Subject: hydraulic steering cylinder for our outboard boats

We build open fishing boats with a single outboard. Cable steering has become too heavy for our customers, so we need a hydraulic steering cylinder that sits at the front of the motor and works from our helm pump. We expect to need 2,000 a year.

The motor's tilt tube has a 16 mm bore, is 300 to 330 mm long, is centred on the motor, and has a 7/8-14 UNF outside thread at its left end. Left and right, for the tiller's swing too, are as seen looking aft. The tiller takes a 3/8 in bolt, 185 mm from the steering axis. Straight ahead, that hole is 17 mm in front of the tube's axis, and the tiller's top face is 47 mm above it. Below the tiller, the motor's bracket reaches 45 mm forward of the tube's axis. The steering must still work with the motor partly tilted.

We want at least 27° each way, with 400 Nm about the steering axis throughout. The helm moves 25 cm³ per turn, relieves at 70 bar and traps the oil when the wheel is still. Allow 5.5 turns lock to lock, the same in both directions. Nothing may leak or yield at 105 bar. Hoses have 3/8 in compression ends, 9/16-24 UNEF. Dealers bleed through a DN5 quick coupling.

The well gives 640 mm across at any steering angle, and 180 mm forward of the tube's axis with the motor down, hoses apart. Please keep it under 5.5 kg. It lives in salt spray and sun, and dealers must be able to renew the rod seals with hand tools. The tiller connection goes on the right for now; a left-hand version should reuse the costly parts.

We are a machine shop with no aluminium welder. Tooling may cost €45,000 in all, and the works cost should stay under €250 each.

# The design

**What the tiller and helm ask of the oil**

At 27° each way, the 185 mm tiller moves its hole 2 × 185 × sin 27° = 168 mm across the boat. I take a stroke of 185 mm, which reaches 30° and leaves room for setting errors.

The hardest place is right lock, where the link lies closest to the line of the tiller. With the linkage below, the two are 37° apart at 27° of steering, and 400 Nm needs about 3.2 kN from the cylinder. I allow a tenth of the thrust for friction.

A 35 mm bore on a 22 mm rod has 582 mm² of area, so 70 bar gives 4.1 kN. A 32 mm bore has 424 mm² and leaves only about 330 Nm. A 40 mm bore takes 162 cm³ for the stroke, or 6.5 turns. The 35 mm bore takes 108 cm³, or 4.3 turns.

**Why the barrel moves and the rod stands still**

Equal turns both ways need equal areas, so the rod passes right through. With a rod on one side only, one direction would need 65% more oil (962 against 582 mm²).

If the barrel were fixed, the rod would have to span about 308 mm of barrel and flanges plus 185 mm of stroke, then sweep another 185 mm: 678 mm, too wide for the well. I hold the rod and let the barrel travel. The width is then 592 mm over the rod bolts, and the moving parts stay inside that at both locks.

A transom mounting would not follow the motor as it tilts. A support rod through the tilt tube does. Two cranked arms join it to the piston rod, 97 mm in front. The link plate reaches 45.5 mm back from the piston rod, so it clears the bracket by 6.5 mm.

**Turning a straight push into a swing**

A plate on the barrel carries a 171 mm link to the tiller. The link stands at 19° to the barrel straight ahead and 28° at the stroke's ends. For strength I count on 4.4 kN of thrust, more than 70 bar can give. The link then carries 4.4 / cos 27.6° = 5.0 kN, with 2.3 kN across the barrel. A 140 mm link would stand at 34° and push 3.0 kN sideways.

The link works 61.5 mm above the rod, so the side force tries to roll the barrel with 2.303 × 61.5 = 142 Nm. The tiller resists this through flanged bushes at both link eyes. End play is therefore held to a nominal 0.15 mm.

Link and plate are laser cut from cold-drawn 304 flat bar, 12.7 and 9.53 mm thick, then bored. This needs no dies. The pivot pin, tiller sleeve and plate screws are turned from 17-4PH.

**A rod that bends most where the piston sits**

The side load and the offset arms bend the piston rod with an estimated 270 Nm. A solid 22 mm rod has a section modulus of 1,045 mm³, so that is about 260 MPa in plain bar. I choose 17-4PH, aged to 860 MPa yield, ground and hard chromed.

A cross pin would put a hole at mid rod. Instead the steel piston has a thin skirt at each end, swaged into a round groove 0.4 mm deep. In a 20 mm rod these grooves would see an estimated 450 to 510 MPa at full lock and full thrust, about the fatigue limit. The 22 mm rod takes a quarter off that for 0.3 kg more. The piston's 31 mm hubs stop on the end cartridges and leave the oil ports open.

**One barrel section for ports and pads**

A round tube would need welded bosses, and the shop cannot weld them. An extrusion in 6061-T6 carries a thick front wall for the ports and a rib for the link plate. The rib is milled away in the middle to save mass, leaving a pad at each end. Both pads are drilled, so a left-hand version uses the same barrel; caps close the spare holes.

The back wall is 8.5 mm, reduced to 5.8 mm at the cartridge mouths. The O-rings keep the oil away from there, but even with 105 bar behind it the hoop stress would be only 10.5 × 20.2 / 5.8 = 37 MPa. The cartridge threads set the wall, not the pressure.

Each end has a screwed cartridge, turned from 6061-T6, with wiper, rod seal, guide bush and O-ring. A dealer removes it with a pin wrench. A countersunk screw bars its way out.

**Hoses that stay inside 180 mm**

A straight fitting would send each hose forward out of the well. A forged brass tee turns it along the barrel and carries a bleeder on its other end. The fittings reach about 160 mm forward of the tube's axis. An adjustable stud lets each tee be aimed before its nut locks it.

**Arms and tube fit**

A milled arm would start as about 1.8 kg of billet and become mostly swarf. I forge it in 6061-T6. It is symmetrical about its parting plane, so one die set serves both ends. A pressed-in 17-4PH insert spreads the support rod's load in the aluminium.

The support rod is 15.875 mm bright bar for the 16 mm tube. A collar screws onto the tube's thread and takes up end play. Three 4.5 mm and four 9 mm moulded acetal spacers go on either side of the tube. They cover lengths from 300 to 330 mm.

The motor's centre line should lie 10.5 mm right of mid stroke, because the pivot is 162 mm from the barrel's centre while the link spans 151.5 mm along it at either lock. The spacers set this within about 2.5 mm. At 27° at least 6 mm of stroke remains, so the error costs no steering.

**Bought parts and assembly**

Seals, wear band, lined bushes and standard fasteners are bought. The link bushes are ordered to a length of 7.5 mm.

1. Seal the piston, swage it to the rod and slide both into the barrel.
2. Fit the cartridges and their lock screws, then the tees, bleeders and caps.
3. Join link and plate, screw the plate to its pad and test for leaks.
4. Bolt on the left arm and fix the support rod in it. Thread the collar, washers and spacers on that rod, then fit the right arm.

**Check against the request**

- Steering angle: met, 30° against 27°.
- Torque: to be tested. With a tenth lost to friction it comes to about 455 Nm at 27° to the right and 410 Nm at the stop, against 400 Nm.
- Turns: met, 4.3 against 5.5 lock to lock, equal both ways. From straight ahead it is about 1.9 turns to swing the tiller fully right and 2.4 to swing it fully left, because the link's angle changes.
- 105 bar: to be tested. The oil pushes each cartridge with 10.5 × 582 = 6.1 kN. In rod sockets 17.5 mm deep the same thrust would make up to 240 × 6.1 / 4.4 = 333 MPa, and 6061-T6 yields at about 275 MPa. They are therefore 25 mm deep, in eyes with 9 mm walls: 333 × (17.5 / 25)² = 163 MPa in the sockets, and 163 × 22 / (2 × 9) = 199 MPa in the walls beside the rod. The piston's swaged joint must hold the same 6.1 kN, which has yet to be worked out and pull-tested.
- Width and forward reach: met, about 596 mm once the rod bolts' locking tabs are bent up, against 640 mm, and about 160 mm against 180 mm.
- Tube, tiller, bracket, hose and bleeder fits: all but the bleeder's met by size, with a 15.875 mm rod in the 16 mm tube, 7/8-14 and 9/16-24 threads, a 9.6 mm hole for the 9.53 mm bolt, a sleeve foot 47 mm up and 6.5 mm to the bracket. Only the bleeder's fit isn't shown: DN5 names a bore, so I must ask the buyer for the coupling's profile.
- Tilt: met by layout, since the frame turns about the tube.
- Mass: missed against 5.5 kg. I aimed for 5.4 kg and estimate 6.8 kg. The two solid rods alone weigh about 2.3 kg. The weight sits in parts that carry the steering load, so I must ask the buyer whether 6.8 kg will do.
- Seal renewal: met by changing the whole cartridge with hand tools, after the arm at that end comes off. Folding a new seal into a used cartridge, with its bush in place, is to be tested.
- Left-hand version: the barrel, rods and arms carry over. The plate needs its recesses cut in the opposite face.
- Salt and sun: to be tested. Stainless steel against aluminium relies on coatings and sealing compound.
- Works cost and tooling: not costed. The shared arm forging, single extrusion, flat-bar link parts and bought seals serve them, but quotes must be set against €250 and €45,000 before release.

Two weak spots remain. At full lock and full thrust, the rod's grooves still see an estimated 340 to 380 MPa, and if the rod breaks, the boat can't be steered. The rod's socket in the aluminium arm has the least margin: it is 25 mm deep in a 28.5 mm eye, with an estimated bearing pressure of 75 to 120 MPa. At 120 MPa the eye's walls see 120 × 22 / (2 × 9) = 147 MPa, and 6061-T6 stands only about 97 MPa for 500 million reversals. I must work out how many full-thrust loads a boat's life brings, and thicken the eye if they are too many. Both need a fatigue test.

**What holds up the release**

The rod and its sockets hold up the release until they have passed their fatigue test; so do the other open tests and the costing. The weight and the bleeder's profile wait for the buyer's answers; if 6.8 kg won't do, 1.3 kg must come out first.

design.py (build123d, millimetres) builds the pieces and their assembly, and ends with product, the parts list, where each made piece names the folder of its shop programs. Part 1 of 2:

FILE: design.py
"""Front-mount hydraulic steering cylinder for an outboard motor, port version."""
import math

from build123d import *


POINT = math.tan(math.radians(31))  # slope of a drill point

# Cylinder
BORE, ROD, STROKE = 35, 22, 185
SHIFT = 27
HONED = BORE + 0.04  # H8 once anodised
ROD_D = ROD - 0.07  # f7 once chromed
ROD_HALF, ROD_SOCKET = 284, 25  # half its length; depth of the sockets in the arms, which take its bending
ROD_FLATS, ROD_FLAT_AT, ROD_FLAT_L, ROD_TURN = 20, 253.5, 10, 25  # the flats are long enough for a spanner 8 thick
FLAT_RAMP, FLAT_BLEND = 30, 3.175  # the seals ride over the ends of the flats
ROD_LEAD = (0.6, 1.3)  # lead-in for the seals
BOLT, BOLT_L = 12, 35  # 50 Nm
BOLT_DRILL, BOLT_TAPPED, BOLT_DRILLED = 10.2, 34, 38
BOLT_FREE = (12.2, 12)  # counterbore that gives the bolt a length to stretch in

# Piston; a groove is (diameter, from, width) along the axis
PISTON_D, PISTON_L, PISTON_LAND, PISTON_HUB = 34.7, 42, 28, 31
SEAL_GROOVE = (27.5, -7, 3.2)  # ISO 7425-1
BAND_GROOVE = (32, 0, 9.7)
INNER_GROOVE = (25.1, 14, 2.65)
SKIRT_D, SKIRT_END = 26, 26.5  # a skirt at each end is swaged into the rod
SWAGE_AT, SWAGE_R, SWAGE_DEPTH = 24, 4, 0.4  # the grooves are shallow and round, since the rod bends most here

# Barrel
BARREL_HALF, BARREL_R, BELLY = 147, 26, 9.5  # the front wall is thicker by BELLY, for the ports
PAD_Y, PAD_Z, PAD_W, RIB_BLEND = 4.5, 44, 25, 15
SADDLE_Z, SADDLE_TOP, SADDLE_FOOT, SADDLE_R, SADDLE_EDGE = 26.5, 78, 73, 14, 3
END_BEVEL = (36, 25)  # from this radius outward, at this angle
FLAT_Y, FLAT_FROM, FLAT_R = -33, 73, 20  # port faces
PAD_X, PAD_PITCH = 106, 33
PAD_SCREW, PAD_THREAD, PAD_DRILL, PAD_TAPPED, PAD_DRILLED = 12, 1.25, 10.8, 20, 22  # M12 x 1.25
SHANK_SEAT = (12.5, 4.5)  # H7, for the plate screws' fitted shanks
PAD_HOLES = [side * PAD_X + end * PAD_PITCH / 2 for side in (-1, 1) for end in (-1, 1)]
PORT_X, PORT, PORT_PITCH, PASSAGE = 110, 14, 1.5, 4  # ISO 6149-1 port M14 x 1.5
PORT_CONE, PORT_TAPPED, PORT_DRILLED = [(15.8, 0), (14.5, 2.4), (PORT - PORT_PITCH, 3.4)], 12, 14.3  # its O-ring seat, as (diameter, depth)
LOCK_X, LOCK, LOCK_L, LOCK_HEAD, LOCK_SINK = 136.5, 8, 16, 17.9, 18.4  # seated with 10 Nm
CAP_D, CAP_H, CAP_RIM = 13.5, 2, 0.8
CAP_STEM, CAP_L, CAP_WALL, CAP_RIBS, CAP_RIB_D = 10.5, 7, 1, 8, SHANK_SEAT[0] + 0.12
MOUTH_D, MOUTH_L, RELIEF_W, BORE_LEAD = 40.4, 15, 2.65, (0.7, 1.5)  # cartridge seat

# End cartridge; depths count from the barrel's end
FLANGE_D, FLANGE_T = 46.5, 7
GLAND, GLAND_PITCH, GLAND_END = 40, 1.5, 24  # M40 x 1.5, 60 Nm; thread and flange are set in jointing compound against salt water
THREAD_ROOM = 0.15  # its thread is cut so much under size, for its own anodising and the barrel's
LOCK_GROOVE = (32, BARREL_HALF - LOCK_X - LOCK / 2 - 0.2, LOCK + 0.4)  # the lock screw's tip stands in it and bars the way out
PILOT_D, PILOT_LEAD = BORE - 0.08, (0.4, 1)
GLAND_L = BARREL_HALF - (STROKE + PISTON_L) / 2
GLAND_GROOVE = (31.9, 28.7, 2.65)
CUP_D, CUP_AT, CUP_SLOT, THROAT_D = 28, 3, 6, 22.5
GUIDE_D, GUIDE_AT, GUIDE_L = 25, 11, 15  # the guide bush is pressed into an H7 seat, flush with the foot of its lead-in
SKIRT_ROOM = (28, 6.5)
CARTRIDGE_BORE = [(SKIRT_ROOM[0], GLAND_L), (SKIRT_ROOM[0], GLAND_L - SKIRT_ROOM[1]), (GUIDE_D + 0.7, GLAND_L - SKIRT_ROOM[1]), (GUIDE_D, GUIDE_AT + GUIDE_L),
                  (GUIDE_D, CUP_AT), (THROAT_D, CUP_AT)]
WIPER_D, WIPER_L, WIPER_MOUTH = 30, 5, 27.5  # ISO 6195 groove
PIN_CIRCLE, PIN_HOLE, PIN_DEPTH = 38, 4.2, 4  # for a wrench with 4 mm pins

# Support arm; x counts outward from the inner face of its eye, y from the piston rod
ARM_X, REACH = ROD_HALF - ROD_SOCKET, 97
ARM_T, ARM_EDGE, ARM_BLEND = 26, 2.5, 14
ARM_DRAFT = 3  # for the forging dies
EYE_R, EYE_L, BOSS_R = 20, 28.5, 22.5
BOSS_IN, BOSS_OUT, NOSE_X, NOSE_R = -72, -40.5, -78, 17
ARM_PLAN = [(-1.7, -25, 0), (29.5, -25, 0), (29.5, 70, 14), (BOSS_OUT, 86.5, 8), (BOSS_OUT, 125, 0), (BOSS_IN, 125, 0), (BOSS_IN, 53, 6), (0.5, 53, 21)]  # x, y, corner radius
NUT_SEAT, SPOT_D, ARM_HOLE, SOCKET_LEAD = -43, 28, 12.2, 0.4  # spot faces, through holes and chamfers
INSERT_SEAT, INSERT_GRIP = (22, 24), 0.05  # a steel insert in the boss takes the support rod's shoulder and its bending
INSERT_L, INSERT_FLOOR, SUPPORT_BORE = 23.8, 4, 15.93
INSERT_BORE = [(SUPPORT_BORE + 1, 0), (SUPPORT_BORE, 1.5), (SUPPORT_BORE, INSERT_L - INSERT_FLOOR), (ARM_HOLE, INSERT_L - INSERT_FLOOR)]
INSERT_LEAD = [(INSERT_SEAT[0] - 0.6, INSERT_L), (INSERT_SEAT[0] + INSERT_GRIP, INSERT_L - 1.2)]

# Support rod and what it carries
SUPPORT_D, SUPPORT_HALF = 15.875, 237  # 5/8 in, for the engine's tilt tube; its nuts take 60 Nm
SUPPORT_SHOULDER = ARM_X + NOSE_X + INSERT_SEAT[1] - INSERT_FLOOR
SUPPORT_END = [(BOLT - 2.4, SUPPORT_HALF), (BOLT, SUPPORT_HALF - 1.2), (BOLT, SUPPORT_SHOULDER), (SUPPORT_D - 0.2, SUPPORT_SHOULDER), (SUPPORT_D, SUPPORT_SHOULDER - 0.3)]
WASHER_T = 2.5
SLIP_D = 16.2  # bore of collar, washer and spacers
COLLAR_D, COLLAR_L, COLLAR_WALL = 34.5, 18.5, 3
TUBE_THREAD, TUBE_PITCH, TUBE_RELIEF = 22.225, 25.4 / 14, (22.6, 3.15)  # 7/8-14 UNF of the tilt tube
HOOK_AT, HOOK_D, HOOK_DEPTH = 11, 5, 3  # for a hook spanner
GRUB_AT, GRUB, GRUB_L, GRUB_ANGLE = 13, 6, 10, 140
THRUST_D, THRUST_T, THRUST_COUNT = 35, 1.52, 2
SPACER_D, THIN, THICK, THIN_COUNT, THICK_COUNT = 33, 4.5, 9, 3, 4
SPACER_WALL, SPACER_DRAFT = 2.8, 0.75  # cored from one face

# Tab washer
TAB_T, TAB_RING, TAB_HOLE, TAB_BEND_R = 0.91, 24, 12.5, 0.95
TAB_ROOT, TAB_W, TAB_SLIT = 8.5, 7, 1.2  # the ring is slit beside each tab, so that it folds up on a flat of the bolt's head
TABS = [(bearing, TAB_ROOT, TAB_W, 10.5, 15) for bearing in (-120, -60)]  # bearing, root, width, leg, bend; the fitter bends them home
TANG = (90, 13.5, 4, 3, -90)  # keyed into the arm
TANG_Y, TANG_HOLE, TANG_DEPTH = 14.9, 5, 4.5

# Tee; the run lies along x, the stem along y
TEE_Y, TEE_D, TEE_HALF, TEE_BODY = -53.5, 15, 22, 11
HOSE_THREAD, HOSE_PITCH, HOSE_SOCKET = 14.29, 25.4 / 24, (9.6, 7)  # 9/16-24 UNEF, for a 3/8 in compression hose end
BLEED_THREAD, BLEED_PITCH = 12.7, 25.4 / 20  # 1/2-20 UNF
HOSE_RELIEF, BLEED_RELIEF, STEM_RELIEF, TEE_RELIEF_W = 12.8, 11, 11.7, 2
VALVE_D, VALVE_AT = 8, 12  # bore of the bleed valve, which ends in its cone seat
STEM_L, STEM_WAIST = 30.2, (STEM_RELIEF, 17.7, 5.4)  # ISO 6149-3 adjustable stud; the waist holds washer and O-ring over one turn of aiming
TEE_NECK = TEE_BODY + TEE_RELIEF_W
STEM_END = [(PORT - 1.8, STEM_L), (PORT, STEM_L - 0.9)]
TEE_LEAD, STEM_BORE, HOSE_MOUTH, VALVE_MOUTH = 0.8, 5, 11.2, 9
PIP_D, PIP_Y, PIP_Z = 7, 4, 8
TEE_NUT_AF, TEE_NUT_T, TEE_WASHER = 17.462, 6.5, (22, STEM_RELIEF + 0.1, 1.5)  # the washer is closed into the waist after fitting
BLEED_AF, BLEED_FROM, BLEED_L, BLEED_WALL, BLEED_TAPPED, BLEED_DRILL, BLEED_HOLE = 15.875, 16, 12, 2, 8, 11.5, 9.6

# Bleed nipple, in the tee's x
NIPPLE_D, NIPPLE_END, NIPPLE_BORES = 9.5, 45, ((5, 17), (3.5, 31.5))  # DN5 quick coupling
NIPPLE_COLLAR = BLEED_FROM + BLEED_L - BLEED_WALL
VALVE_SEAT = VALVE_AT - POINT * (VALVE_D - PASSAGE) / 2  # the 90 degree cone shuts on the edge of the passage with 4 Nm
NIPPLE_NOSE = [(PASSAGE - 1, VALVE_SEAT - 0.5), (PASSAGE + 3, VALVE_SEAT + 1.5), (7, 15.5), (7.9, 16), (7.9, NIPPLE_COLLAR - 2), (11.3, NIPPLE_COLLAR - 2), (11.3, NIPPLE_COLLAR)]
NIPPLE_PLUG = [(NIPPLE_D, NIPPLE_COLLAR), (NIPPLE_D, 37), (7.2, 38.2), (7.2, 39.7), (NIPPLE_D, 40.9), (NIPPLE_D, 43), (7.8, NIPPLE_END)]
NIPPLE_GROOVE, VENT_D, VENT_AT = (6.5, 17, 1.5), 2, 13.8

# Link plate; its origin lies midway between its screws
PLATE_T, PIVOT_X, PIVOT_Y = 9.53, 56, 21
PLATE_LOBES = [(-PAD_PITCH / 2, 0, 15.5), (PIVOT_X, 4.5, 20), (PIVOT_X, PIVOT_Y, 20)]  # x, y, radius
HEAD_RECESS = (20, 5)
SCREW_RIM, SCREW_TOP, SCREW_SOCKET = (18.5, 2.8), (11, 6), (8, 4.5)  # plate screw; a socket is (key, depth); 60 Nm
SCREW_HEAD = [SCREW_TOP, (SCREW_RIM[0] - 2.5, SCREW_RIM[1]), SCREW_RIM]
SCREW_L, SCREW_FIT = 22.5, (SHANK_SEAT[0] - 0.02, 7.6)
SCREW_SHANK = [(PAD_SCREW - 1.6, -SCREW_L), (PAD_SCREW, 0.8 - SCREW_L), (PAD_SCREW, -SCREW_FIT[1] - 0.4), (SCREW_FIT[0], -SCREW_FIT[1]), (SCREW_FIT[0], 0), (SCREW_RIM[0], 0)]
DISC_D, DISC_T, DISC_RECESS, DISC_SCREW = 16.5, 3, (17, 2.5), 4
DISC_HOLE, DISC_SINK = 4.3, 8.4
EDGE_BREAK = 0.8

# Link; a bush is (bore, eye, flange)
LINK_L, LINK_T, LINK_ANGLE = 171, 12.7, 145
LINK_LOBES = [(0, 0, 19.5), (LINK_L, 0, 17)]
PIVOT_BUSH, TILLER_BUSH, BUSH_FLANGE, BUSH_L = (25, 28, 35), (20, 23, 30), 1.5, 6  # pressed into H7 eyes
RUN, END_PLAY = 0.06, 0.15  # so little that the flanges share the moment that would roll the barrel
JOURNAL_L = LINK_T + 2 * BUSH_FLANGE + END_PLAY
PIN_HEAD, PIN_BEVEL = (38, 5), (3, 2)
PIN_SPIGOT, PIN_L, PIN_SOCKET = (14, 8.5), 29, (6, 5)  # a key in the stud's end holds the pin while its nut is run on; 60 Nm
SLEEVE_HEAD, SLEEVE_BEVEL, TILLER_HOLE = (32, 4.5), 1.2, 9.6  # for the installation's tiller bolt, 3/8-24 UNF x 2 1/4 in 17-4PH, with a locknut
KEEPER_D, KEEPER_FOOT, KEEPER_T, KEEPER_RIM = 32, 25, 6.5, 2
KEEPER_BORE, KEEPER_GRIP = 13, 0.04  # pressed onto a knurl; in use the tiller bolt clamps it
SLEEVE_SPIGOT = KEEPER_T - 0.5  # it ends inside the keeper, whose foot alone seats on the tiller

# The engine: its tiller's length, the place of the tiller's hole behind the piston rod when straight ahead, and its swing each way
TILLER_R, TILLER_Y, FULL_LOCK = 185, 80, 30
ENGINE_X = 10.5  # the spacers set its centre line so far to the right of mid stroke

UP = (Align.CENTER, Align.CENTER, Align.MIN)
DOWN = (Align.CENTER, Align.CENTER, Align.MAX)


def turned(*profile):
    """A body of revolution about z, from (diameter, z) points."""
    with BuildPart() as body:
        with BuildSketch(Plane.XZ):
            Polygon(*[(d / 2, z) for d, z in profile], align=None)
        revolve(axis=Axis.Z)
    return body.part


def ring(outside, inside, start, width):
    return turned((inside, start), (outside, start), (outside, start + width), (inside, start + width))


def drilled(d, depth):
    """What a drill takes out, from z = 0 downward."""
    return turned((0, 0), (d, 0), (d, -depth), (0, -depth - POINT * d / 2))


def hexagon(flats, height):
    with BuildPart() as body:
        with BuildSketch():
            RegularPolygon(flats / 2, 6, major_radius=False)
        extrude(amount=height)
        add(turned((0, 0), (flats - 0.4, 0), (flats + 3, 1), (flats + 3, height - 1), (flats - 0.4, height), (0, height)), mode=Mode.INTERSECT)
    return body.part


def key_socket(key, depth):
    """What drill and broach take out for a hexagon key, from z = 0 downward."""
    with BuildPart() as socket:
        with BuildSketch():
            RegularPolygon(key / 2, 6, major_radius=False)
        extrude(amount=-depth)
        add(drilled(key + 0.2, depth + 0.5))
    return socket.part


def swages(d):
    """Two round beads that sink SWAGE_DEPTH into the diameter d."""
    with BuildPart() as rings:
        with Locations((0, 0, -SWAGE_AT), (0, 0, SWAGE_AT)):
            Torus(d / 2 - SWAGE_DEPTH + SWAGE_R, SWAGE_R)
        Cylinder(d / 2 + 0.5, 2 * SKIRT_END, mode=Mode.INTERSECT)
    return rings.part


def rounded(corners):
    """A face from (x, y, radius) corners."""
    with BuildSketch() as face:
        Polygon(*[(x, y) for x, y, r in corners], align=None)
        for x, y, r in corners:
            if r:
                fillet(face.vertices().sort_by_distance((x, y))[0], r)
    return face.sketch


def belt(lobes):
    """The face inside a belt round (x, y, radius) circles, listed anticlockwise."""
    corners = []
    for a, b in zip(lobes, lobes[1:] + lobes[:1]):
        out = math.atan2(b[1] - a[1], b[0] - a[0]) - math.acos((a[2] - b[2]) / math.dist(a[:2], b[:2]))
        corners += [(x + r * math.cos(out), y + r * math.sin(out)) for x, y, r in (a, b)]
    with BuildSketch() as face:
        with BuildLine():
            for k in range(0, len(corners), 2):
                side = Line(corners[k - 2], corners[k - 1])
                TangentArc(corners[k - 1], corners[k], tangent=side % 1)
        make_face()
    return face.sketch


def barrel_section():
    back = PAD_Y + PAD_W / 2
    lean = math.atan2(PAD_Z, back) - math.acos(BARREL_R / math.hypot(PAD_Z, back))  # the rib's back is tangent to the tube
    y, z = BARREL_R * math.cos(lean), BARREL_R * math.sin(lean)
    with BuildSketch() as section:
        with Locations((-BELLY / 2, 0)):
            SlotCenterToCenter(BELLY, 2 * BARREL_R)
        Polygon((y, z), (back, PAD_Z), (back - PAD_W, PAD_Z), (2 * PAD_Y - y, z), align=None)
        fillet(section.vertices().sort_by_distance((2 * PAD_Y - y, BARREL_R))[0], RIB_BLEND)
    return section.sketch


def saddle_section():
    half = [(SADDLE_FOOT, SADDLE_Z, SADDLE_R), (SADDLE_TOP, PAD_Z, SADDLE_EDGE), (PAD_X, PAD_Z, 0), (PAD_X, PAD_Z + 20, 0)]
    return rounded(half + [(-x, z, r) for x, z, r in reversed(half)])


def make_barrel():
    bevel = 15 * math.tan(math.radians(END_BEVEL[1]))
    floor = GLAND_END + RELIEF_W
    seat = turned((0, 0), *[(d, -depth) for d, depth in PORT_CONE], (0, -PORT_CONE[-1][1]))
    with BuildPart() as barrel:
        with BuildSketch(Plane.YZ):
            add(barrel_section())
            Circle(HONED / 2, mode=Mode.SUBTRACT)
        extrude(amount=BARREL_HALF, both=True)
        with BuildSketch(Plane.XZ):
            add(saddle_section())
        extrude(amount=BARREL_R, both=True, mode=Mode.SUBTRACT)
        with BuildSketch(Plane.XZ.offset(-FLAT_Y)):
            with GridLocations(2 * BARREL_HALF, 0, 2, 1):
                SlotOverall(2 * (BARREL_HALF - FLAT_FROM), 2 * FLAT_R)
        extrude(amount=BELLY, mode=Mode.SUBTRACT)
        with Locations(*[Location((side * BARREL_HALF, 0, 0), (0, -side * 90, 0)) for side in (-1, 1)]):
            add(turned((0, 0), (MOUTH_D, 0), (MOUTH_D, MOUTH_L), (GLAND, MOUTH_L), (GLAND, GLAND_END), (MOUTH_D, GLAND_END), (MOUTH_D, floor),
                       (BORE + 2 * BORE_LEAD[0], floor), (HONED, floor + BORE_LEAD[1]), (0, floor + BORE_LEAD[1])), mode=Mode.SUBTRACT)
            add(turned((2 * END_BEVEL[0], 0), (2 * END_BEVEL[0] + 30, 0), (2 * END_BEVEL[0] + 30, bevel)), mode=Mode.SUBTRACT)
        with Locations(*[(x, PAD_Y, PAD_Z) for x in PAD_HOLES]):
            CounterBoreHole(PAD_SCREW / 2, SHANK_SEAT[0] / 2, SHANK_SEAT[1], PAD_TAPPED)
            Hole(PAD_DRILL / 2, PAD_DRILLED)
        with Locations(Plane.XZ.offset(-FLAT_Y)):
            with GridLocations(2 * PORT_X, 0, 2, 1):
                add(seat, mode=Mode.SUBTRACT)
                Hole(PORT / 2, PORT_TAPPED)
                Hole((PORT - PORT_PITCH) / 2, PORT_DRILLED)
                Hole(PASSAGE / 2, -FLAT_Y)
            with GridLocations(2 * LOCK_X, 0, 2, 1):
                CounterSinkHole(LOCK / 2, LOCK_SINK / 2, -FLAT_Y, 90)
    return barrel.part


def make_piston_rod():
    tip, full = ROD_D - 2 * ROD_LEAD[0], ROD_HALF - ROD_LEAD[1]
    run = 2 / math.tan(math.radians(FLAT_RAMP))
    flat = rounded([(2, -ROD_FLAT_L / 2 - run, 0), (2, ROD_FLAT_L / 2 + run, 0), (0, ROD_FLAT_L / 2, FLAT_BLEND), (0, -ROD_FLAT_L / 2, FLAT_BLEND)])
    with BuildPart() as rod:
        add(turned((0, -ROD_HALF), (tip, -ROD_HALF), (ROD_D, -full), (ROD_D, full), (tip, ROD_HALF), (0, ROD_HALF)))
        add(swages(ROD_D), mode=Mode.SUBTRACT)
        with Locations(Pos(0, 0, ROD_HALF), Location((0, 0, -ROD_HALF), (180, 0, 0))):
            CounterBoreHole(BOLT / 2, BOLT_FREE[0] / 2, BOLT_FREE[1], BOLT_TAPPED)
            add(drilled(BOLT_DRILL, BOLT_DRILLED), mode=Mode.SUBTRACT)
        with BuildSketch(Plane.YZ):
            with GridLocations(0, 2 * ROD_FLAT_AT, 1, 2), PolarLocations(ROD_FLATS / 2, 2):
                add(flat)
        extrude(amount=ROD, both=True, mode=Mode.SUBTRACT)
    return rod.part


def piston_blank():
    with BuildPart() as piston:
        Cylinder(PISTON_D / 2, PISTON_LAND)
        chamfer(piston.edges().filter_by(GeomType.CIRCLE), 0.5)
        Cylinder(PISTON_HUB / 2, PISTON_L)  # the hubs stop on the cartridges and leave the ports open
        Cylinder(SKIRT_D / 2, 2 * SKIRT_END)
        Hole(ROD / 2)
        add([ring(BORE, *SEAL_GROOVE), ring(BORE, *BAND_GROOVE), ring(ROD - 1, *INNER_GROOVE)], mode=Mode.SUBTRACT)
    return piston.part


def make_piston():
    with BuildPart() as piston:
        add(piston_blank())
        add(swages(ROD_D))
        add(swages(SKIRT_D), mode=Mode.SUBTRACT)
    return piston.part


def make_cartridge():
    with BuildPart() as cartridge:
        add(turned((THROAT_D, -FLANGE_T), (FLANGE_D - 2, -FLANGE_T), (FLANGE_D, 1 - FLANGE_T), (FLANGE_D, 0), (GLAND, 0), (GLAND, GLAND_END - 1), (GLAND - 2, GLAND_END),
                   (PILOT_D, GLAND_END), (PILOT_D, GLAND_L - PILOT_LEAD[1]), (PILOT_D - 2 * PILOT_LEAD[0], GLAND_L), *CARTRIDGE_BORE))
        add([ring(BORE, *GLAND_GROOVE), ring(FLANGE_D, *LOCK_GROOVE), ring(ROD, CUP_D, CUP_AT, CUP_SLOT), ring(ROD, WIPER_D, -WIPER_L, WIPER_L)], mode=Mode.SUBTRACT)
        with Locations(Location((0, 0, -FLANGE_T), (180, 0, 0))):
            Hole(WIPER_MOUTH / 2, FLANGE_T)
            with PolarLocations(PIN_CIRCLE / 2, 2):
                add(drilled(PIN_HOLE, PIN_DEPTH), mode=Mode.SUBTRACT)
    return cartridge.part


def arm_forging():
    """The arm's forged shape, parted at z = 0."""
    with BuildPart() as arm:
        extrude(rounded(ARM_PLAN), amount=BOSS_R + 1, taper=ARM_DRAFT)
        with BuildSketch(Plane.YZ) as side:
            Rectangle(REACH, ARM_T, align=(Align.MIN, Align.CENTER))
            Circle(EYE_R)
            with Locations((REACH, 0)):
                Circle(BOSS_R)
            fillet(side.vertices().filter_by(lambda v: 0 < v.X < REACH), ARM_BLEND)
        extrude(amount=REACH, both=True, mode=Mode.INTERSECT)
        walls = arm.faces().filter_by(lambda f: abs(f.normal_at().Z - math.sin(math.radians(ARM_DRAFT))) < 0.005)
        rim = [e for f in walls for e in f.edges()]
        fillet([e for e in rim if sum(e.is_same(other) for other in rim) == 1 and e.center().Z > 1], ARM_EDGE)
        mirror(about=Plane.XY)
        with Locations(Location((NOSE_X, REACH, 0), (0, 90, 0))):
            Cone(NOSE_R, NOSE_R + 5, 10, align=UP)
    return arm.part


def make_support_arm():
    with BuildPart() as arm:
        add(arm_forging())
        with Locations(Location((0, 0, 0), (0, -90, 0))):
            Cylinder(SPOT_D / 2, 5, align=UP, mode=Mode.SUBTRACT)
            CounterBoreHole(ARM_HOLE / 2, ROD / 2, ROD_SOCKET, 40)
            CounterSinkHole(ROD / 2, ROD / 2 + SOCKET_LEAD, ROD_SOCKET, 90)
        with Locations(Location((NOSE_X, REACH, 0), (0, -90, 0))):
            CounterBoreHole(ARM_HOLE / 2, INSERT_SEAT[0] / 2, INSERT_SEAT[1], 40)
            CounterSinkHole(INSERT_SEAT[0] / 2, INSERT_SEAT[0] / 2 + SOCKET_LEAD, INSERT_SEAT[1], 90)
        with Locations(Location((EYE_L, 0, 0), (0, 90, 0)), Location((NUT_SEAT, REACH, 0), (0, 90, 0))):
            Cylinder(SPOT_D / 2, 30, align=UP, mode=Mode.SUBTRACT)
        with Locations(Location((EYE_L, TANG_Y, 0), (0, 90, 0))):
            Hole(TANG_HOLE / 2, TANG_DEPTH)
    return arm.part


def make_arm_insert():
    return turned(*INSERT_BORE, (ARM_HOLE, INSERT_L), *INSERT_LEAD, (INSERT_SEAT[0] + INSERT_GRIP, 0))


def make_support_rod():
    return turned((0, SUPPORT_HALF), *SUPPORT_END, *[(d, -z) for d, z in reversed(SUPPORT_END)], (0, -SUPPORT_HALF))


def make_adjusting_collar():
    with BuildPart() as collar:
        Cylinder(COLLAR_D / 2, COLLAR_L, align=UP)
        chamfer(collar.edges().filter_by(GeomType.CIRCLE), 0.5)
        with Locations((0, 0, COLLAR_L)):
            CounterBoreHole(SLIP_D / 2, TUBE_THREAD / 2, COLLAR_L - COLLAR_WALL)
        add(ring(TUBE_RELIEF[0], SLIP_D, COLLAR_WALL, TUBE_RELIEF[1]), mode=Mode.SUBTRACT)
        with Locations(Location((COLLAR_D / 2, 0, HOOK_AT), (0, 90, 0))):
            add(drilled(HOOK_D, HOOK_DEPTH), mode=Mode.SUBTRACT)
        with Locations(Rot(0, 0, GRUB_ANGLE) * Location((COLLAR_D / 2, 0, GRUB_AT), (0, 90, 0))):
            Hole(GRUB / 2, COLLAR_D / 2)
    return collar.part


def make_thrust_washer():
    return ring(THRUST_D, SLIP_D, 0, THRUST_T)


def spacer(length):
    with BuildPart() as body:
        with BuildSketch(Plane.XZ) as section:
            with Locations(((SPACER_D + SLIP_D) / 4, 0)):
                Trapezoid((SPACER_D - SLIP_D) / 2, length, 90 - SPACER_DRAFT, align=UP[1:])
                Trapezoid((SPACER_D - SLIP_D) / 2 - 2 * SPACER_WALL, length - SPACER_WALL, 90 - 2 * SPACER_DRAFT, align=UP[1:], mode=Mode.SUBTRACT)
            fillet(section.vertices().group_by(Axis.Y)[1], 1)
            fillet(section.vertices().group_by(Axis.Y)[-1], 0.5)
        revolve(axis=Axis.Z)
    return body.part


def make_thin_spacer():
    return spacer(THIN)


def make_thick_spacer():
    return spacer(THICK)


def tab_ring():
    with BuildSketch() as face:
        Circle(TAB_RING / 2)
        with Locations(*[Rot(0, 0, tab[0]) * Pos(TAB_ROOT - 0.5, 0) for tab in TABS]):
            Rectangle(TAB_RING, TAB_W + 2 * TAB_SLIT, align=(Align.MIN, Align.CENTER), mode=Mode.SUBTRACT)
    return face.faces().sort_by(SortBy.AREA)[-1]


def make_tab_washer():
    with BuildPart() as washer:
        extrude(tab_ring(), amount=TAB_T)
        Hole(TAB_HOLE / 2)
        for bearing, start, width, leg, bend in TABS + [TANG]:
            with BuildSketch(Plane.XZ.rotated((0, 0, bearing))):
                with BuildLine():
                    root = Line((TAB_ROOT - 1, TAB_T / 2), (start, TAB_T / 2))
                    knee = JernArc(root @ 1, root % 1, TAB_BEND_R + TAB_T / 2, bend)
                    PolarLine(knee @ 1, leg, bend)
                trace(line_width=TAB_T)
            extrude(amount=width / 2, both=True)
    return washer.part


def tee_body():
    """The part of the tee that stays as forged."""
    with BuildPart() as body:
        Cylinder(TEE_D / 2, 2 * TEE_BODY, rotation=(0, 90, 0))
        Cone(TEE_D / 2 - 0.3, TEE_D / 2, TEE_BODY, rotation=(-90, 0, 0), align=UP)
        with BuildSketch():
            with Locations((0, PIP_Y)):
                Circle(PIP_D / 2 + 0.5)
        extrude(amount=PIP_Z, both=True, taper=5)
    return body.part


def tee_end(thread, relief):
    return [(0, TEE_BODY), (relief, TEE_BODY), (relief, TEE_NECK), (thread, TEE_NECK)]


def make_tee():
    with BuildPart() as tee:
        add(tee_body())
        for way, thread, relief in ((-90, HOSE_THREAD, HOSE_RELIEF), (90, BLEED_THREAD, BLEED_RELIEF)):
            add(turned(*tee_end(thread, relief), (thread, TEE_HALF - TEE_LEAD), (thread - 2 * TEE_LEAD, TEE_HALF), (0, TEE_HALF)), rotation=(0, way, 0))
        add(turned(*tee_end(PORT, STEM_RELIEF), *reversed(STEM_END), (0, STEM_L)), rotation=(-90, 0, 0))
        add(ring(TEE_D, *STEM_WAIST), rotation=(-90, 0, 0), mode=Mode.SUBTRACT)
        with Locations(Location((-TEE_HALF, 0, 0), (0, -90, 0))):
            add(drilled(*HOSE_SOCKET), mode=Mode.SUBTRACT)
            CounterSinkHole(PASSAGE / 2, HOSE_MOUTH / 2, counter_sink_angle=90)
        with Locations(Location((TEE_HALF, 0, 0), (0, 90, 0))):
            add(drilled(VALVE_D, TEE_HALF - VALVE_AT), mode=Mode.SUBTRACT)
            CounterSinkHole(PASSAGE / 2, VALVE_MOUTH / 2, counter_sink_angle=90)
        with Locations(Location((0, STEM_L, 0), (-90, 0, 0))):
            add(drilled(STEM_BORE, STEM_L), mode=Mode.SUBTRACT)
    return tee.part


def make_tee_locknut():
    with BuildPart() as nut:
        add(hexagon(TEE_NUT_AF, TEE_NUT_T))
        Hole(PORT / 2)
    return nut.part


def make_tee_washer():
    return ring(*TEE_WASHER[:2], 0, TEE_WASHER[2])


def make_bleed_nut():
    with BuildPart() as nut:
        add(hexagon(BLEED_AF, BLEED_L))
        Hole(BLEED_THREAD / 2, BLEED_TAPPED)
        Hole(BLEED_DRILL / 2, BLEED_L - BLEED_WALL)
        Hole(BLEED_HOLE / 2)
    return nut.part


def make_bleed_nipple():
    with BuildPart() as nipple:
        add(turned((0, NIPPLE_NOSE[0][1]), *NIPPLE_NOSE, *NIPPLE_PLUG, (0, NIPPLE_END)))
        add(ring(VALVE_D, *NIPPLE_GROOVE), mode=Mode.SUBTRACT)
        with Locations((0, 0, NIPPLE_END)):
            for bore in NIPPLE_BORES:
                add(drilled(*bore), mode=Mode.SUBTRACT)
        with Locations(Location((0, 0, VENT_AT), (0, 90, 0))):
            Hole(VENT_D / 2)
    return nipple.part


def make_link_plate():
    with BuildPart() as plate:
        extrude(belt(PLATE_LOBES), amount=PLATE_T)
        chamfer(plate.edges().group_by(Axis.Z)[-1], EDGE_BREAK)
        with Locations((0, 0, PLATE_T)):
            with GridLocations(PAD_PITCH, 0, 2, 1):
                CounterBoreHole(SHANK_SEAT[0] / 2, HEAD_RECESS[0] / 2, HEAD_RECESS[1])
            CounterBoreHole(DISC_SCREW / 2, DISC_RECESS[0] / 2, DISC_RECESS[1])
            with Locations((PIVOT_X, PIVOT_Y)):
                Hole(PIN_SPIGOT[0] / 2)
    return plate.part


def make_plate_screw():
    with BuildPart() as screw:
        add(turned((0, -SCREW_L), *SCREW_SHANK, *reversed(SCREW_HEAD), (0, SCREW_TOP[1])))
        with Locations((0, 0, SCREW_TOP[1])):
            add(key_socket(*SCREW_SOCKET), mode=Mode.SUBTRACT)
    return screw.part


def make_locking_disc():  # its screw clamps it on the rims of both plate screws
    with BuildPart() as disc:
        Cylinder(DISC_D / 2, DISC_T, align=UP)
        chamfer(disc.edges().sort_by(Axis.Z)[-1], 0.6)
        with Locations((0, 0, DISC_T)):
            CounterSinkHole(DISC_HOLE / 2, DISC_SINK / 2, counter_sink_angle=90)
    return disc.part


def make_link():
    with BuildPart() as link:
        extrude(belt(LINK_LOBES), amount=LINK_T)
        chamfer(link.edges().group_by(Axis.Z)[-1], EDGE_BREAK)
        for x, eye in ((0, PIVOT_BUSH[1]), (LINK_L, TILLER_BUSH[1])):
            with Locations((x, 0)):
                Hole(eye / 2)
            chamfer(link.edges(Select.LAST).filter_by(GeomType.CIRCLE), EDGE_BREAK)
    return link.part


def pin_shank():
    journal, spigot = PIVOT_BUSH[0] - RUN, PIN_SPIGOT[0] - 0.03
    return [(BOLT - 2.4, -PIN_L), (BOLT, 1.2 - PIN_L), (BOLT, -PIN_SPIGOT[1]), (spigot - 1, -PIN_SPIGOT[1]), (spigot, 0.5 - PIN_SPIGOT[1]), (spigot, 0),
            (journal, 0), (journal, JOURNAL_L), (PIN_HEAD[0], JOURNAL_L)]


def make_pivot_pin():
    top = JOURNAL_L + PIN_HEAD[1]
    with BuildPart() as pin:
        add(turned((0, -PIN_L), *pin_shank(), (PIN_HEAD[0], top - PIN_BEVEL[1]), (PIN_HEAD[0] - 2 * PIN_BEVEL[0], top), (0, top)))
        with Locations(Location((0, 0, -PIN_L), (180, 0, 0))):
            add(key_socket(*PIN_SOCKET), mode=Mode.SUBTRACT)
    return pin.part


def sleeve_shank():
    journal, spigot = TILLER_BUSH[0] - RUN, KEEPER_BORE + KEEPER_GRIP
    return [(spigot - 0.5, -SLEEVE_SPIGOT), (spigot, 0.7 - SLEEVE_SPIGOT), (spigot, 0), (journal, 0), (journal, JOURNAL_L), (SLEEVE_HEAD[0], JOURNAL_L)]


def make_tiller_sleeve():
    top = JOURNAL_L + SLEEVE_HEAD[1]
    with BuildPart() as sleeve:
        add(turned((0, -SLEEVE_SPIGOT), *sleeve_shank(), (SLEEVE_HEAD[0], top - SLEEVE_BEVEL), (SLEEVE_HEAD[0] - 2 * SLEEVE_BEVEL, top), (0, top)))
        with Locations((0, 0, top)):
            CounterSinkHole(TILLER_HOLE / 2, TILLER_HOLE / 2 + 0.6, counter_sink_angle=90)
    return sleeve.part


def make_sleeve_keeper():
    return turned((KEEPER_BORE, 0), (KEEPER_FOOT, 0), (KEEPER_D, KEEPER_T - KEEPER_RIM), (KEEPER_D, KEEPER_T), (KEEPER_BORE + 0.6, KEEPER_T), (KEEPER_BORE, KEEPER_T - 0.3))


def make_blanking_cap():
    stem, hollow, ceiling, ribs = CAP_STEM / 2, CAP_STEM / 2 - CAP_WALL, CAP_H - 1.3, SHANK_SEAT[1] - 0.3
    with BuildPart() as cap:
        with BuildSketch(Plane.XZ) as section:
            with BuildLine():
                Polyline((0, CAP_H), (0, ceiling), (hollow, ceiling), (hollow + 0.1, -CAP_L), (stem - 0.1, -CAP_L), (stem, 0), (CAP_D / 2, 0), (CAP_D / 2, CAP_RIM))
                TangentArc((0, CAP_H), (CAP_D / 2, CAP_RIM), tangent=(1, 0))
            make_face()
            fillet([section.vertices().sort_by_distance(corner)[0] for corner in ((hollow, ceiling), (stem, 0))], 0.4)
        revolve(axis=Axis.Z)
        with BuildSketch(Plane.YX):  # ribs that grip in the smooth seat above the thread
            with PolarLocations(stem + 0.5, CAP_RIBS):
                Rectangle(2, 0.8)
            Circle(CAP_RIB_D / 2, mode=Mode.INTERSECT)
        extrude(amount=ribs, taper=0.5)
        add(turned((CAP_RIB_D - 1, -ribs), (CAP_RIB_D + 1, -ribs), (CAP_RIB_D + 1, 2 - ribs)), mode=Mode.SUBTRACT)
    return cap.part


# Bought parts
def o_ring(bore, cord):
    with BuildPart() as seal:
        Torus((bore + cord) / 2, cord / 2)
    return seal.part


def socket_screw(d, length, head, key, depth):
    """head: its (diameter, z) points, from the shank to the top."""
    with BuildPart() as screw:
        add(turned((0, -length), (d - 1.2, -length), (d, 0.6 - length), *head, (0, head[-1][1])))
        with BuildSketch(Plane.XY.offset(head[-1][1])):
            RegularPolygon(key / 2, 6, major_radius=False)
        extrude(amount=-depth, mode=Mode.SUBTRACT)
    return screw.part


def make_lock_screw():
    return socket_screw(LOCK, LOCK_L, [(LOCK, (LOCK - LOCK_HEAD) / 2), (LOCK_HEAD, 0)], 5, 3.5)


def make_collar_screw():
    return socket_screw(GRUB, GRUB_L, [(GRUB, 0)], 3, 3)


def make_disc_screw():
    with BuildPart() as screw:
        add(turned((0, -8), (DISC_SCREW, -8), (DISC_SCREW, (DISC_SCREW - DISC_SINK) / 2), (DISC_SINK, 0), (0, 0)))
        for plane in (Plane.XZ, Plane.YZ):
            with BuildSketch(plane):
                Polygon((-2.2, 0), (-0.7, -2.4), (0.7, -2.4), (2.2, 0), align=None)
            extrude(amount=0.45, both=True, mode=Mode.SUBTRACT)
    return screw.part


def make_rod_bolt():
    with BuildPart() as bolt:
        add(hexagon(18, 7.5))
        Cylinder(BOLT / 2, BOLT_L, align=DOWN)
    return bolt.part


def make_locknut():
    with BuildPart() as nut:
        Cylinder(8.45, 14.4, align=UP)
        fillet(nut.edges().sort_by(Axis.Z)[-1], 1.5)
        add(hexagon(18, 10.8))
        Hole(BOLT / 2)
    return nut.part


def make_guide_bush():  # its butt joint lets the oil through to the seal, so no pressure pushes it
    with BuildPart() as guide:
        add(turned((ROD, 0), (GUIDE_D - 0.7, 0), (GUIDE_D, 1), (GUIDE_D, GUIDE_L - 1), (GUIDE_D - 0.7, GUIDE_L), (ROD, GUIDE_L)))
        Box(GUIDE_D, 0.3, GUIDE_L, align=(Align.MIN, Align.CENTER, Align.MIN), mode=Mode.SUBTRACT)
    return guide.part


def bush(bore, eye, flange):
    with BuildPart() as body:
        add(turned((bore, BUSH_FLANGE), (flange, BUSH_FLANGE), (flange, 0), (eye, 0), (eye, 0.6 - BUSH_L), (eye - 0.4, -BUSH_L), (bore, -BUSH_L)))
        fillet(body.edges().filter_by(GeomType.CIRCLE).group_by(Axis.Z)[-1].sort_by(SortBy.RADIUS)[0], 0.9 * BUSH_FLANGE)
    return body.part


def make_pivot_bush():
    return bush(*PIVOT_BUSH)


def make_tiller_bush():
    return bush(*TILLER_BUSH)


def make_piston_seal():
    floor, start, width = SEAL_GROOVE
    return ring(BORE + 1, floor, start + 0.35, width - 0.7)


def make_wear_band():
    floor, start, width = BAND_GROOVE
    with BuildPart() as band:
        add(ring(BORE - 0.04, floor, start + 0.1, width - 0.2))
        Box(BORE, 1.5, PISTON_L, align=(Align.MIN, Align.CENTER, Align.CENTER), mode=Mode.SUBTRACT)
    return band.part


def make_rod_seal():  # its lips are drawn free, 0.35 into rod and groove
    return turned((ROD + 0.4, 0), (CUP_D - 0.4, 0), (CUP_D - 0.4, 2), (CUP_D + 0.7, 4.1), (CUP_D - 1, 5), (CUP_D - 2.4, 5), ((ROD + CUP_D) / 2, 2.8),
                  (ROD + 2.4, 5), (ROD + 1, 5), (ROD - 0.7, 4.1), (ROD + 0.4, 2))


def make_wiper():
    return turned((WIPER_D, -WIPER_L), (WIPER_D, 0), (ROD + 2, 0), (ROD + 1, -4), (ROD - 0.8, 0.6 - FLANGE_T), (ROD + 0.6, -FLANGE_T), (WIPER_MOUTH - 0.5, -WIPER_L))


if __name__ == "__main__":
    axis = Pos(0, 0, BARREL_R)
    along = Rot(0, 90, 0)  # lays a piece's z along x
    sides = [Rot(0, 180, 0), Rot(0, 0, 0)]  # left, right
    piston = axis * along
    barrel = axis * Pos(SHIFT, 0, 0)
    glands = [barrel * side * Pos(BARREL_HALF, 0, 0) * Rot(0, -90, 0) for side in sides]
    arms = [axis * side * Pos(ARM_X, 0, 0) for side in sides]
    eyes = [arm * Pos(EYE_L, 0, 0) * along for arm in arms]
    stack = axis * Pos(-ARM_X - NOSE_X, REACH, 0) * along
    spacers = stack * Pos(0, 0, COLLAR_L + THRUST_COUNT * THRUST_T)
    ports = [barrel * Pos(x, FLAT_Y, 0) * Rot(90, 0, 0) for x in (-PORT_X, PORT_X)]
    tees = [barrel * Pos(x, TEE_Y, 0) for x in (-PORT_X, PORT_X)]
    plate = barrel * Pos(PAD_X, PAD_Y, PAD_Z)
    disc = plate * Pos(0, 0, PLATE_T - HEAD_RECESS[1] + SCREW_RIM[1])
    pivot = plate * Pos(PIVOT_X, PIVOT_Y, PLATE_T) * Rot(0, 0, LINK_ANGLE)
    tiller = pivot * Pos(LINK_L, 0, 0)
    bushes = [Pos(0, 0, BUSH_FLANGE) * Rot(180, 0, 0), Pos(0, 0, BUSH_FLANGE + LINK_T)]
    nut_seats = [arm * Pos(NUT_SEAT, REACH, 0) * along for arm in arms] + [plate * Pos(PIVOT_X, PIVOT_Y, 0) * Rot(180, 0, 0)]

    def middle(groove):
        return Pos(0, 0, groove[1] + groove[2] / 2)

    def at(place, x=0, y=0, z=0):
        return list((place * Pos(x, y, z)).position)

    assembly = Compound(children=[
        axis * Rot(ROD_TURN, 0, 0) * along * make_piston_rod(),  # Piston rod-1
        piston * make_piston(),  # Piston-1
        piston * make_piston_seal(),  # Piston seal-1
        piston * make_wear_band(),  # Wear band-1
        piston * middle(INNER_GROOVE) * o_ring(21.5, 2),  # Piston O-ring-1
        barrel * make_barrel(),  # Barrel-1
        *[gland * make_cartridge() for gland in glands],  # Cartridge
        *[gland * Pos(0, 0, CUP_AT) * make_rod_seal() for gland in glands],  # Rod seal
        *[gland * Pos(0, 0, GUIDE_AT) * make_guide_bush() for gland in glands],  # Guide bush
        *[gland * make_wiper() for gland in glands],  # Wiper
        *[gland * middle(GLAND_GROOVE) * o_ring(31.5, 2) for gland in glands],  # Cartridge O-ring
        *[barrel * Pos(x, FLAT_Y + (LOCK_SINK - LOCK_HEAD) / 2, 0) * Rot(90, 0, 0) * make_lock_screw() for x in (-LOCK_X, LOCK_X)],  # Lock screw
        *[tee * make_tee() for tee in tees],  # Tee
        *[port * Pos(0, 0, TEE_WASHER[2]) * make_tee_locknut() for port in ports],  # Tee locknut
        *[port * make_tee_washer() for port in ports],  # Tee washer
        *[port * Pos(0, 0, -PORT_CONE[1][1] / 2) * o_ring(11.3, 2.2) for port in ports],  # Port O-ring
        *[tee * along * Pos(0, 0, BLEED_FROM) * make_bleed_nut() for tee in tees],  # Bleed nut
        *[tee * along * make_bleed_nipple() for tee in tees],  # Bleed nipple
        *[tee * along * middle(NIPPLE_GROOVE) * o_ring(6.5, 1) for tee in tees],  # Bleed O-ring
        *[barrel * Pos(x, PAD_Y, PAD_Z) * make_blanking_cap() for x in PAD_HOLES[:2]],  # Blanking cap
        plate * make_link_plate(),  # Link plate-1
        *[barrel * Pos(x, PAD_Y, PAD_Z + PLATE_T - HEAD_RECESS[1]) * make_plate_screw() for x in PAD_HOLES[2:]],  # Plate screw
        disc * make_locking_disc(),  # Locking disc-1
        disc * Pos(0, 0, DISC_T) * make_disc_screw(),  # Disc screw-1
        pivot * make_pivot_pin(),  # Pivot pin-1
        pivot * Pos(0, 0, BUSH_FLANGE) * make_link(),  # Link-1
        *[pivot * seat * make_pivot_bush() for seat in bushes],  # Pivot bush
        *[tiller * seat * make_tiller_bush() for seat in bushes],  # Tiller bush
        tiller * make_tiller_sleeve(),  # Tiller sleeve-1
        tiller * Pos(0, 0, -KEEPER_T) * make_sleeve_keeper(),  # Sleeve keeper-1
        *[arm * make_support_arm() for arm in arms],  # Support arm
        *[arm * Pos(NOSE_X + INSERT_SEAT[1] - INSERT_L, REACH, 0) * along * make_arm_insert() for arm in arms],  # Arm insert
        *[eye * make_tab_washer() for eye in eyes],  # Tab washer
        *[eye * Pos(0, 0, TAB_T) * Rot(0, 0, 30) * make_rod_bolt() for eye in eyes],  # Rod bolt
        axis * Pos(0, REACH, 0) * along * make_support_rod(),  # Support rod-1
        *[seat * ring(24, 13, 0, WASHER_T) for seat in nut_seats],  # Washer
        *[seat * Pos(0, 0, WASHER_T) * Rot(0, 0, 30) * make_locknut() for seat in nut_seats],  # Locknut
        stack * Rot(0, 0, 180) * make_adjusting_collar(),  # Adjusting collar-1
        stack * Rot(0, 0, 180 + GRUB_ANGLE) * Pos(TUBE_THREAD / 2 + GRUB_L, 0, GRUB_AT) * along * make_collar_screw(),  # Collar screw-1
        *[stack * Pos(0, 0, COLLAR_L + k * THRUST_T) * make_thrust_washer() for k in range(THRUST_COUNT)],  # Thrust washer
        *[spacers * Pos(0, 0, k * THIN) * make_thin_spacer() for k in range(THIN_COUNT)],  # Thin spacer
        *[spacers * Pos(0, 0, THIN_COUNT * THIN + k * THICK) * make_thick_spacer() for k in range(THICK_COUNT)],  # Thick spacer
    ])

    LEFT, RIGHT, FRONT, BACK, ABOVE, BELOW = [-1, 0, 0], [1, 0, 0], [0, -1, 0], [0, 1, 0], [0, 0, 1], [0, 0, -1]
    ENDS = [(1, LEFT, RIGHT), (2, RIGHT, LEFT)]  # copy, outward, inward
    TRAVEL = [-STROKE / 2 - SHIFT, STROKE / 2 - SHIFT]
    ROLL = [-29, 249]
    BAR, THRUST = 70, 4400  # the thrust counted on for strength
    PUSH = BAR / 10 * math.pi / 4 * (BORE**2 - ROD**2)

    def put(copy, way, travel=40):
        return {"put": [copy], "from": way, "travel": travel}

    def group(name, first, *steps):
        return {"group": name, "steps": [{"put": [first]}, *steps]}

    def thread(male, d, pitch, start, end):
        return {"male": male, "d": d, "pitch": pitch, "from": start, "to": end}

    def slant(helm):
        """The link's angle to the rod, in radians, with the engine turned by helm degrees."""
        return math.asin((TILLER_Y + TILLER_R * (1 - math.cos(math.radians(helm))) - PAD_Y - PIVOT_Y) / LINK_L)

    def steered(helm):
        slide = ENGINE_X + TILLER_R * math.sin(math.radians(helm)) + LINK_L * math.cos(slant(helm)) - PAD_X - PIVOT_X - SHIFT
        swing = round(180 - LINK_ANGLE - math.degrees(slant(helm)), 1)
        return {"steer.slide": round(slide, 1), "swing": swing, "tiller": helm - swing}

    pull = slant(FULL_LOCK)
    threads = {
        "Barrel": [t for s in (-1, 1) for t in (
            thread(False, GLAND, GLAND_PITCH, [s * (BARREL_HALF - MOUTH_L), 0, 0], [s * (BARREL_HALF - GLAND_END), 0, 0]),
            thread(False, PORT, PORT_PITCH, [s * PORT_X, FLAT_Y + PORT_CONE[-1][1], 0], [s * PORT_X, FLAT_Y + PORT_TAPPED, 0]))]
        + [thread(False, PAD_SCREW, PAD_THREAD, [x, PAD_Y, PAD_Z - SHANK_SEAT[1]], [x, PAD_Y, PAD_Z - PAD_TAPPED]) for x in PAD_HOLES],
        "Plate screw": [thread(True, PAD_SCREW, PAD_THREAD, [0, 0, -SCREW_FIT[1] - PAD_THREAD], [0, 0, -SCREW_L])],
        "Cartridge": [thread(True, GLAND, GLAND_PITCH, [0, 0, MOUTH_L], [0, 0, GLAND_END])],
        "Tee": [thread(True, PORT, PORT_PITCH, [0, sum(STEM_WAIST[1:]), 0], [0, STEM_L, 0]),
                thread(True, PORT, PORT_PITCH, [0, TEE_NECK, 0], [0, STEM_WAIST[1], 0]),
                thread(True, HOSE_THREAD, HOSE_PITCH, [-TEE_NECK, 0, 0], [-TEE_HALF, 0, 0]),
                thread(True, BLEED_THREAD, BLEED_PITCH, [TEE_NECK, 0, 0], [TEE_HALF, 0, 0])],
        "Tee locknut": [thread(False, PORT, PORT_PITCH, [0, 0, 0], [0, 0, TEE_NUT_T])],
        "Bleed nut": [thread(False, BLEED_THREAD, BLEED_PITCH, [0, 0, 0], [0, 0, BLEED_TAPPED])],
        "Adjusting collar": [thread(False, TUBE_THREAD, TUBE_PITCH, [0, 0, COLLAR_WALL + TUBE_RELIEF[1]], [0, 0, COLLAR_L])],
    }
    shims = [f"{name}-{n + 1}" for name, count in (("Thrust washer", THRUST_COUNT), ("Thin spacer", THIN_COUNT), ("Thick spacer", THICK_COUNT)) for n in range(count)]
    tube_room = 2 * (ARM_X + NOSE_X) - COLLAR_L - THRUST_COUNT * THRUST_T - THIN_COUNT * THIN - THICK_COUNT * THICK  # for the tilt tube
    made = {  # 17-4PH is bought aged (H1075, yield 860 MPa), and 304 as cold-drawn flat bar (yield 400 MPa)
        "Barrel": ("aluminium 6061-T6", "#1c1d20 matt"),
        "Piston rod": ("stainless steel 17-4PH", "chrome"),
        "Piston": ("mild steel S235", "steel"),
        "Cartridge": ("aluminium 6061-T6", "black"),
        "Support arm": ("aluminium 6061-T6", "black paint"),
        "Arm insert": ("stainless steel 17-4PH", "stainless steel"),
        "Support rod": ("stainless steel 17-4PH", "stainless steel"),
        "Adjusting collar": ("aluminium 6061-T6", "black"),
        "Thrust washer": ("stainless steel 316", "stainless steel"),
        "Thin spacer": ("acetal (POM)", "black plastic"),
        "Thick spacer": ("acetal (POM)", "black plastic"),
        "Tab washer": ("stainless steel 316", "stainless steel"),
        "Tee": ("brass CW617N", "nickel"),
        "Tee locknut": ("brass C360", "nickel"),
        "Tee washer": ("brass C260", "nickel"),
        "Bleed nut": ("brass C360", "nickel"),
        "Bleed nipple": ("brass C360", "nickel"),
        "Link plate": ("stainless steel 304", "stainless steel"),
        "Plate screw": ("stainless steel 17-4PH", "stainless steel"),
        "Locking disc": ("stainless steel 316", "stainless steel"),
        "Link": ("stainless steel 304", "stainless steel"),
        "Pivot pin": ("stainless steel 17-4PH", "stainless steel"),
        "Tiller sleeve": ("stainless steel 17-4PH", "stainless steel"),
        "Sleeve keeper": ("stainless steel 17-4PH", "stainless steel"),
        "Blanking cap": ("LDPE", "black plastic"),
    }
    stainless = {"material": "stainless steel 316", "finish": "stainless steel"}
    lined = {"material": "phosphor bronze", "finish": "dark grey"}  # bronze strip with a sintered PTFE lining
    nitrile = {"material": "rubber NBR", "finish": "black rubber"}

    product = {
        "name": "Outboard hydraulic steering cylinder",
        "yearly": 2000,
        "pieces": {
            **{name: {"folder": name.lower().replace(" ", "_"), "material": material, "finish": finish, "threads": threads.get(name, []), "set": name in ("Piston", "Tee washer")}
               for name, (material, finish) in made.items()},
            "Piston seal": {"bought": "double-acting piston seal 35 x 27.5 x 3.2, rubber-energised PTFE", **nitrile, "grams": 1.5},  # a PTFE ring on a nitrile one
            "Wear band": {"bought": "split piston guide ring 35 x 32 x 9.5", "material": "phenolic laminate", "finish": "brown plastic", "grams": 2, "flexible": True},
            "Piston O-ring": {"bought": "ORING 21.5x2", **nitrile},
            "Cartridge O-ring": {"bought": "ORING 31.5x2", **nitrile},
            "Port O-ring": {"bought": "ORING 11.3x2.2", **nitrile},
            "Bleed O-ring": {"bought": "ORING 6.5x1", **nitrile},
            "Guide bush": {"bought": "wrapped composite bush 22 x 25 x 15", "material": "mild steel strip with sintered bronze and PTFE lining", "finish": "tin-plated steel", "grams": 12.5},
            "Pivot bush": {"bought": "bronze-backed PTFE flanged composite bush 25 x 28 x 7.5, flange 35", **lined, "grams": 12},
            "Tiller bush": {"bought": "bronze-backed PTFE flanged composite bush 20 x 23 x 7.5, flange 30", **lined, "grams": 10},
            "Rod seal": {"bought": "hydraulic rod seal 22 x 28 x 5, polyurethane u-cup, 400 bar", "material": "rubber PU", "finish": "blue", "grams": 1.6},
            "Wiper": {"bought": "snap-in rod wiper 22 x 30 x 5/7, polyurethane", "material": "rubber PU", "finish": "black rubber", "grams": 2.2},
            "Lock screw": {"bought": "ISO10642 M8x16", **stainless},  # these, the plate and disc screws and the rod bolts are sealed with locking compound
            "Disc screw": {"bought": "countersunk cross-recess screw ISO 7046 M4 x 8", **stainless, "grams": 1,
                           "threads": [{"male": True, "d": DISC_SCREW, "pitch": 0.7, "from": [0, 0, -2.2], "to": [0, 0, -8]}]},
            "Collar screw": {"bought": "ISO4026 M6x10", **stainless},
            "Rod bolt": {"bought": "ISO4017 M12x35", **stainless},
            "Washer": {"bought": "ISO7089 M12", **stainless},
            "Locknut": {"bought": "ISO7040 M12", **stainless},
        },
        "bodies": {
            "frame": ["Piston rod-1", "Support rod-1"],
            "barrel": ["Barrel-1", "Link plate-1", "Locking disc-1", "Disc screw-1", "Pivot pin-1", "Washer-3", "Locknut-3",
                       *[f"{name}-{n}" for n in (1, 2) for name in ("Cartridge", "Rod seal", "Guide bush", "Wiper", "Cartridge O-ring", "Lock screw", "Tee",
                                                                    "Tee locknut", "Tee washer", "Port O-ring", "Blanking cap", "Plate screw")]],
            "link": ["Link-1", "Pivot bush-1", "Pivot bush-2", "Tiller bush-1", "Tiller bush-2"],
            "collar": ["Adjusting collar-1", "Collar screw-1"],
            **{f"shim {k}": [copy] for k, copy in enumerate(shims)},
            "sleeve": ["Tiller sleeve-1", "Sleeve keeper-1"],
            **{f"bleed nut {n}": [f"Bleed nut-{n}"] for n in (1, 2)},
            **{f"nipple {n}": [f"Bleed nipple-{n}", f"Bleed O-ring-{n}"] for n in (1, 2)},
        },
        "joins": [
            ["Sleeve keeper-1", "Tiller sleeve-1", "press"],
            *[[f"{name}-{n}", f"Cartridge-{n}", "snap"] for n in (1, 2) for name in ("Rod seal", "Wiper")],
            ["Piston-1", "Piston rod-1", "crimp"],
            *[[f"{name}-{n}", f"{seat}-{n}", "press"] for n in (1, 2) for name, seat in (("Guide bush", "Cartridge"), ("Arm insert", "Support arm"))],
            *[[f"{name}-{n}", "Link-1", "press"] for n in (1, 2) for name in ("Pivot bush", "Tiller bush")],
            *[[f"Blanking cap-{n}", "Barrel-1", "press"] for n in (1, 2)],
        ],
        "joints": [
            # The seals' drag holds the barrel on the bench; on the boat, oil trapped by the helm holds the course
            {"name": "steer", "type": "turn-slide", "on": "frame", "moves": "barrel", "at": at(barrel), "axis": RIGHT,
             "range": {"slide": TRAVEL, "turn": ROLL}, "holds_by": ["Rod seal-1", "Piston rod-1"]},
            {"name": "swing", "type": "hinge", "on": "barrel", "moves": "link", "at": at(pivot), "axis": ABOVE},
            {"name": "tiller", "type": "hinge", "on": "link", "moves": "sleeve", "at": at(tiller), "axis": ABOVE},
            # On the engine the collar is screwed and locked to the tilt tube, and the frame tilts against it about this axis
            {"name": "collar", "type": "turn-slide", "on": "frame", "moves": "collar", "at": at(stack), "axis": RIGHT, "range": {"slide": [0, tube_room]}},
            *[{"name": f"shim {k}", "type": "slide", "on": f"shim {k - 1}" if k else "collar", "moves": f"shim {k}", "at": at(spacers), "axis": RIGHT,
               "range": [0, tube_room]} for k in range(len(shims))],  # each pushes the rest of the stack along; they share this room, and can also turn
            *[{"name": f"bleed {n}", "type": "screw", "on": "barrel", "moves": f"bleed nut {n}", "at": at(tee, BLEED_FROM), "axis": RIGHT,
               "pitch": BLEED_PITCH, "range": [0, 1800], "comes_out": True} for n, tee in enumerate(tees, 1)],
            *[{"name": f"valve {n}", "type": "slide", "on": "barrel", "moves": f"nipple {n}", "at": at(tee, BLEED_FROM), "axis": RIGHT,
               "range": [0, BLEED_PITCH], "after": {f"bleed {n}": 360}, "holds_by": "load"} for n, tee in enumerate(tees, 1)],
        ],
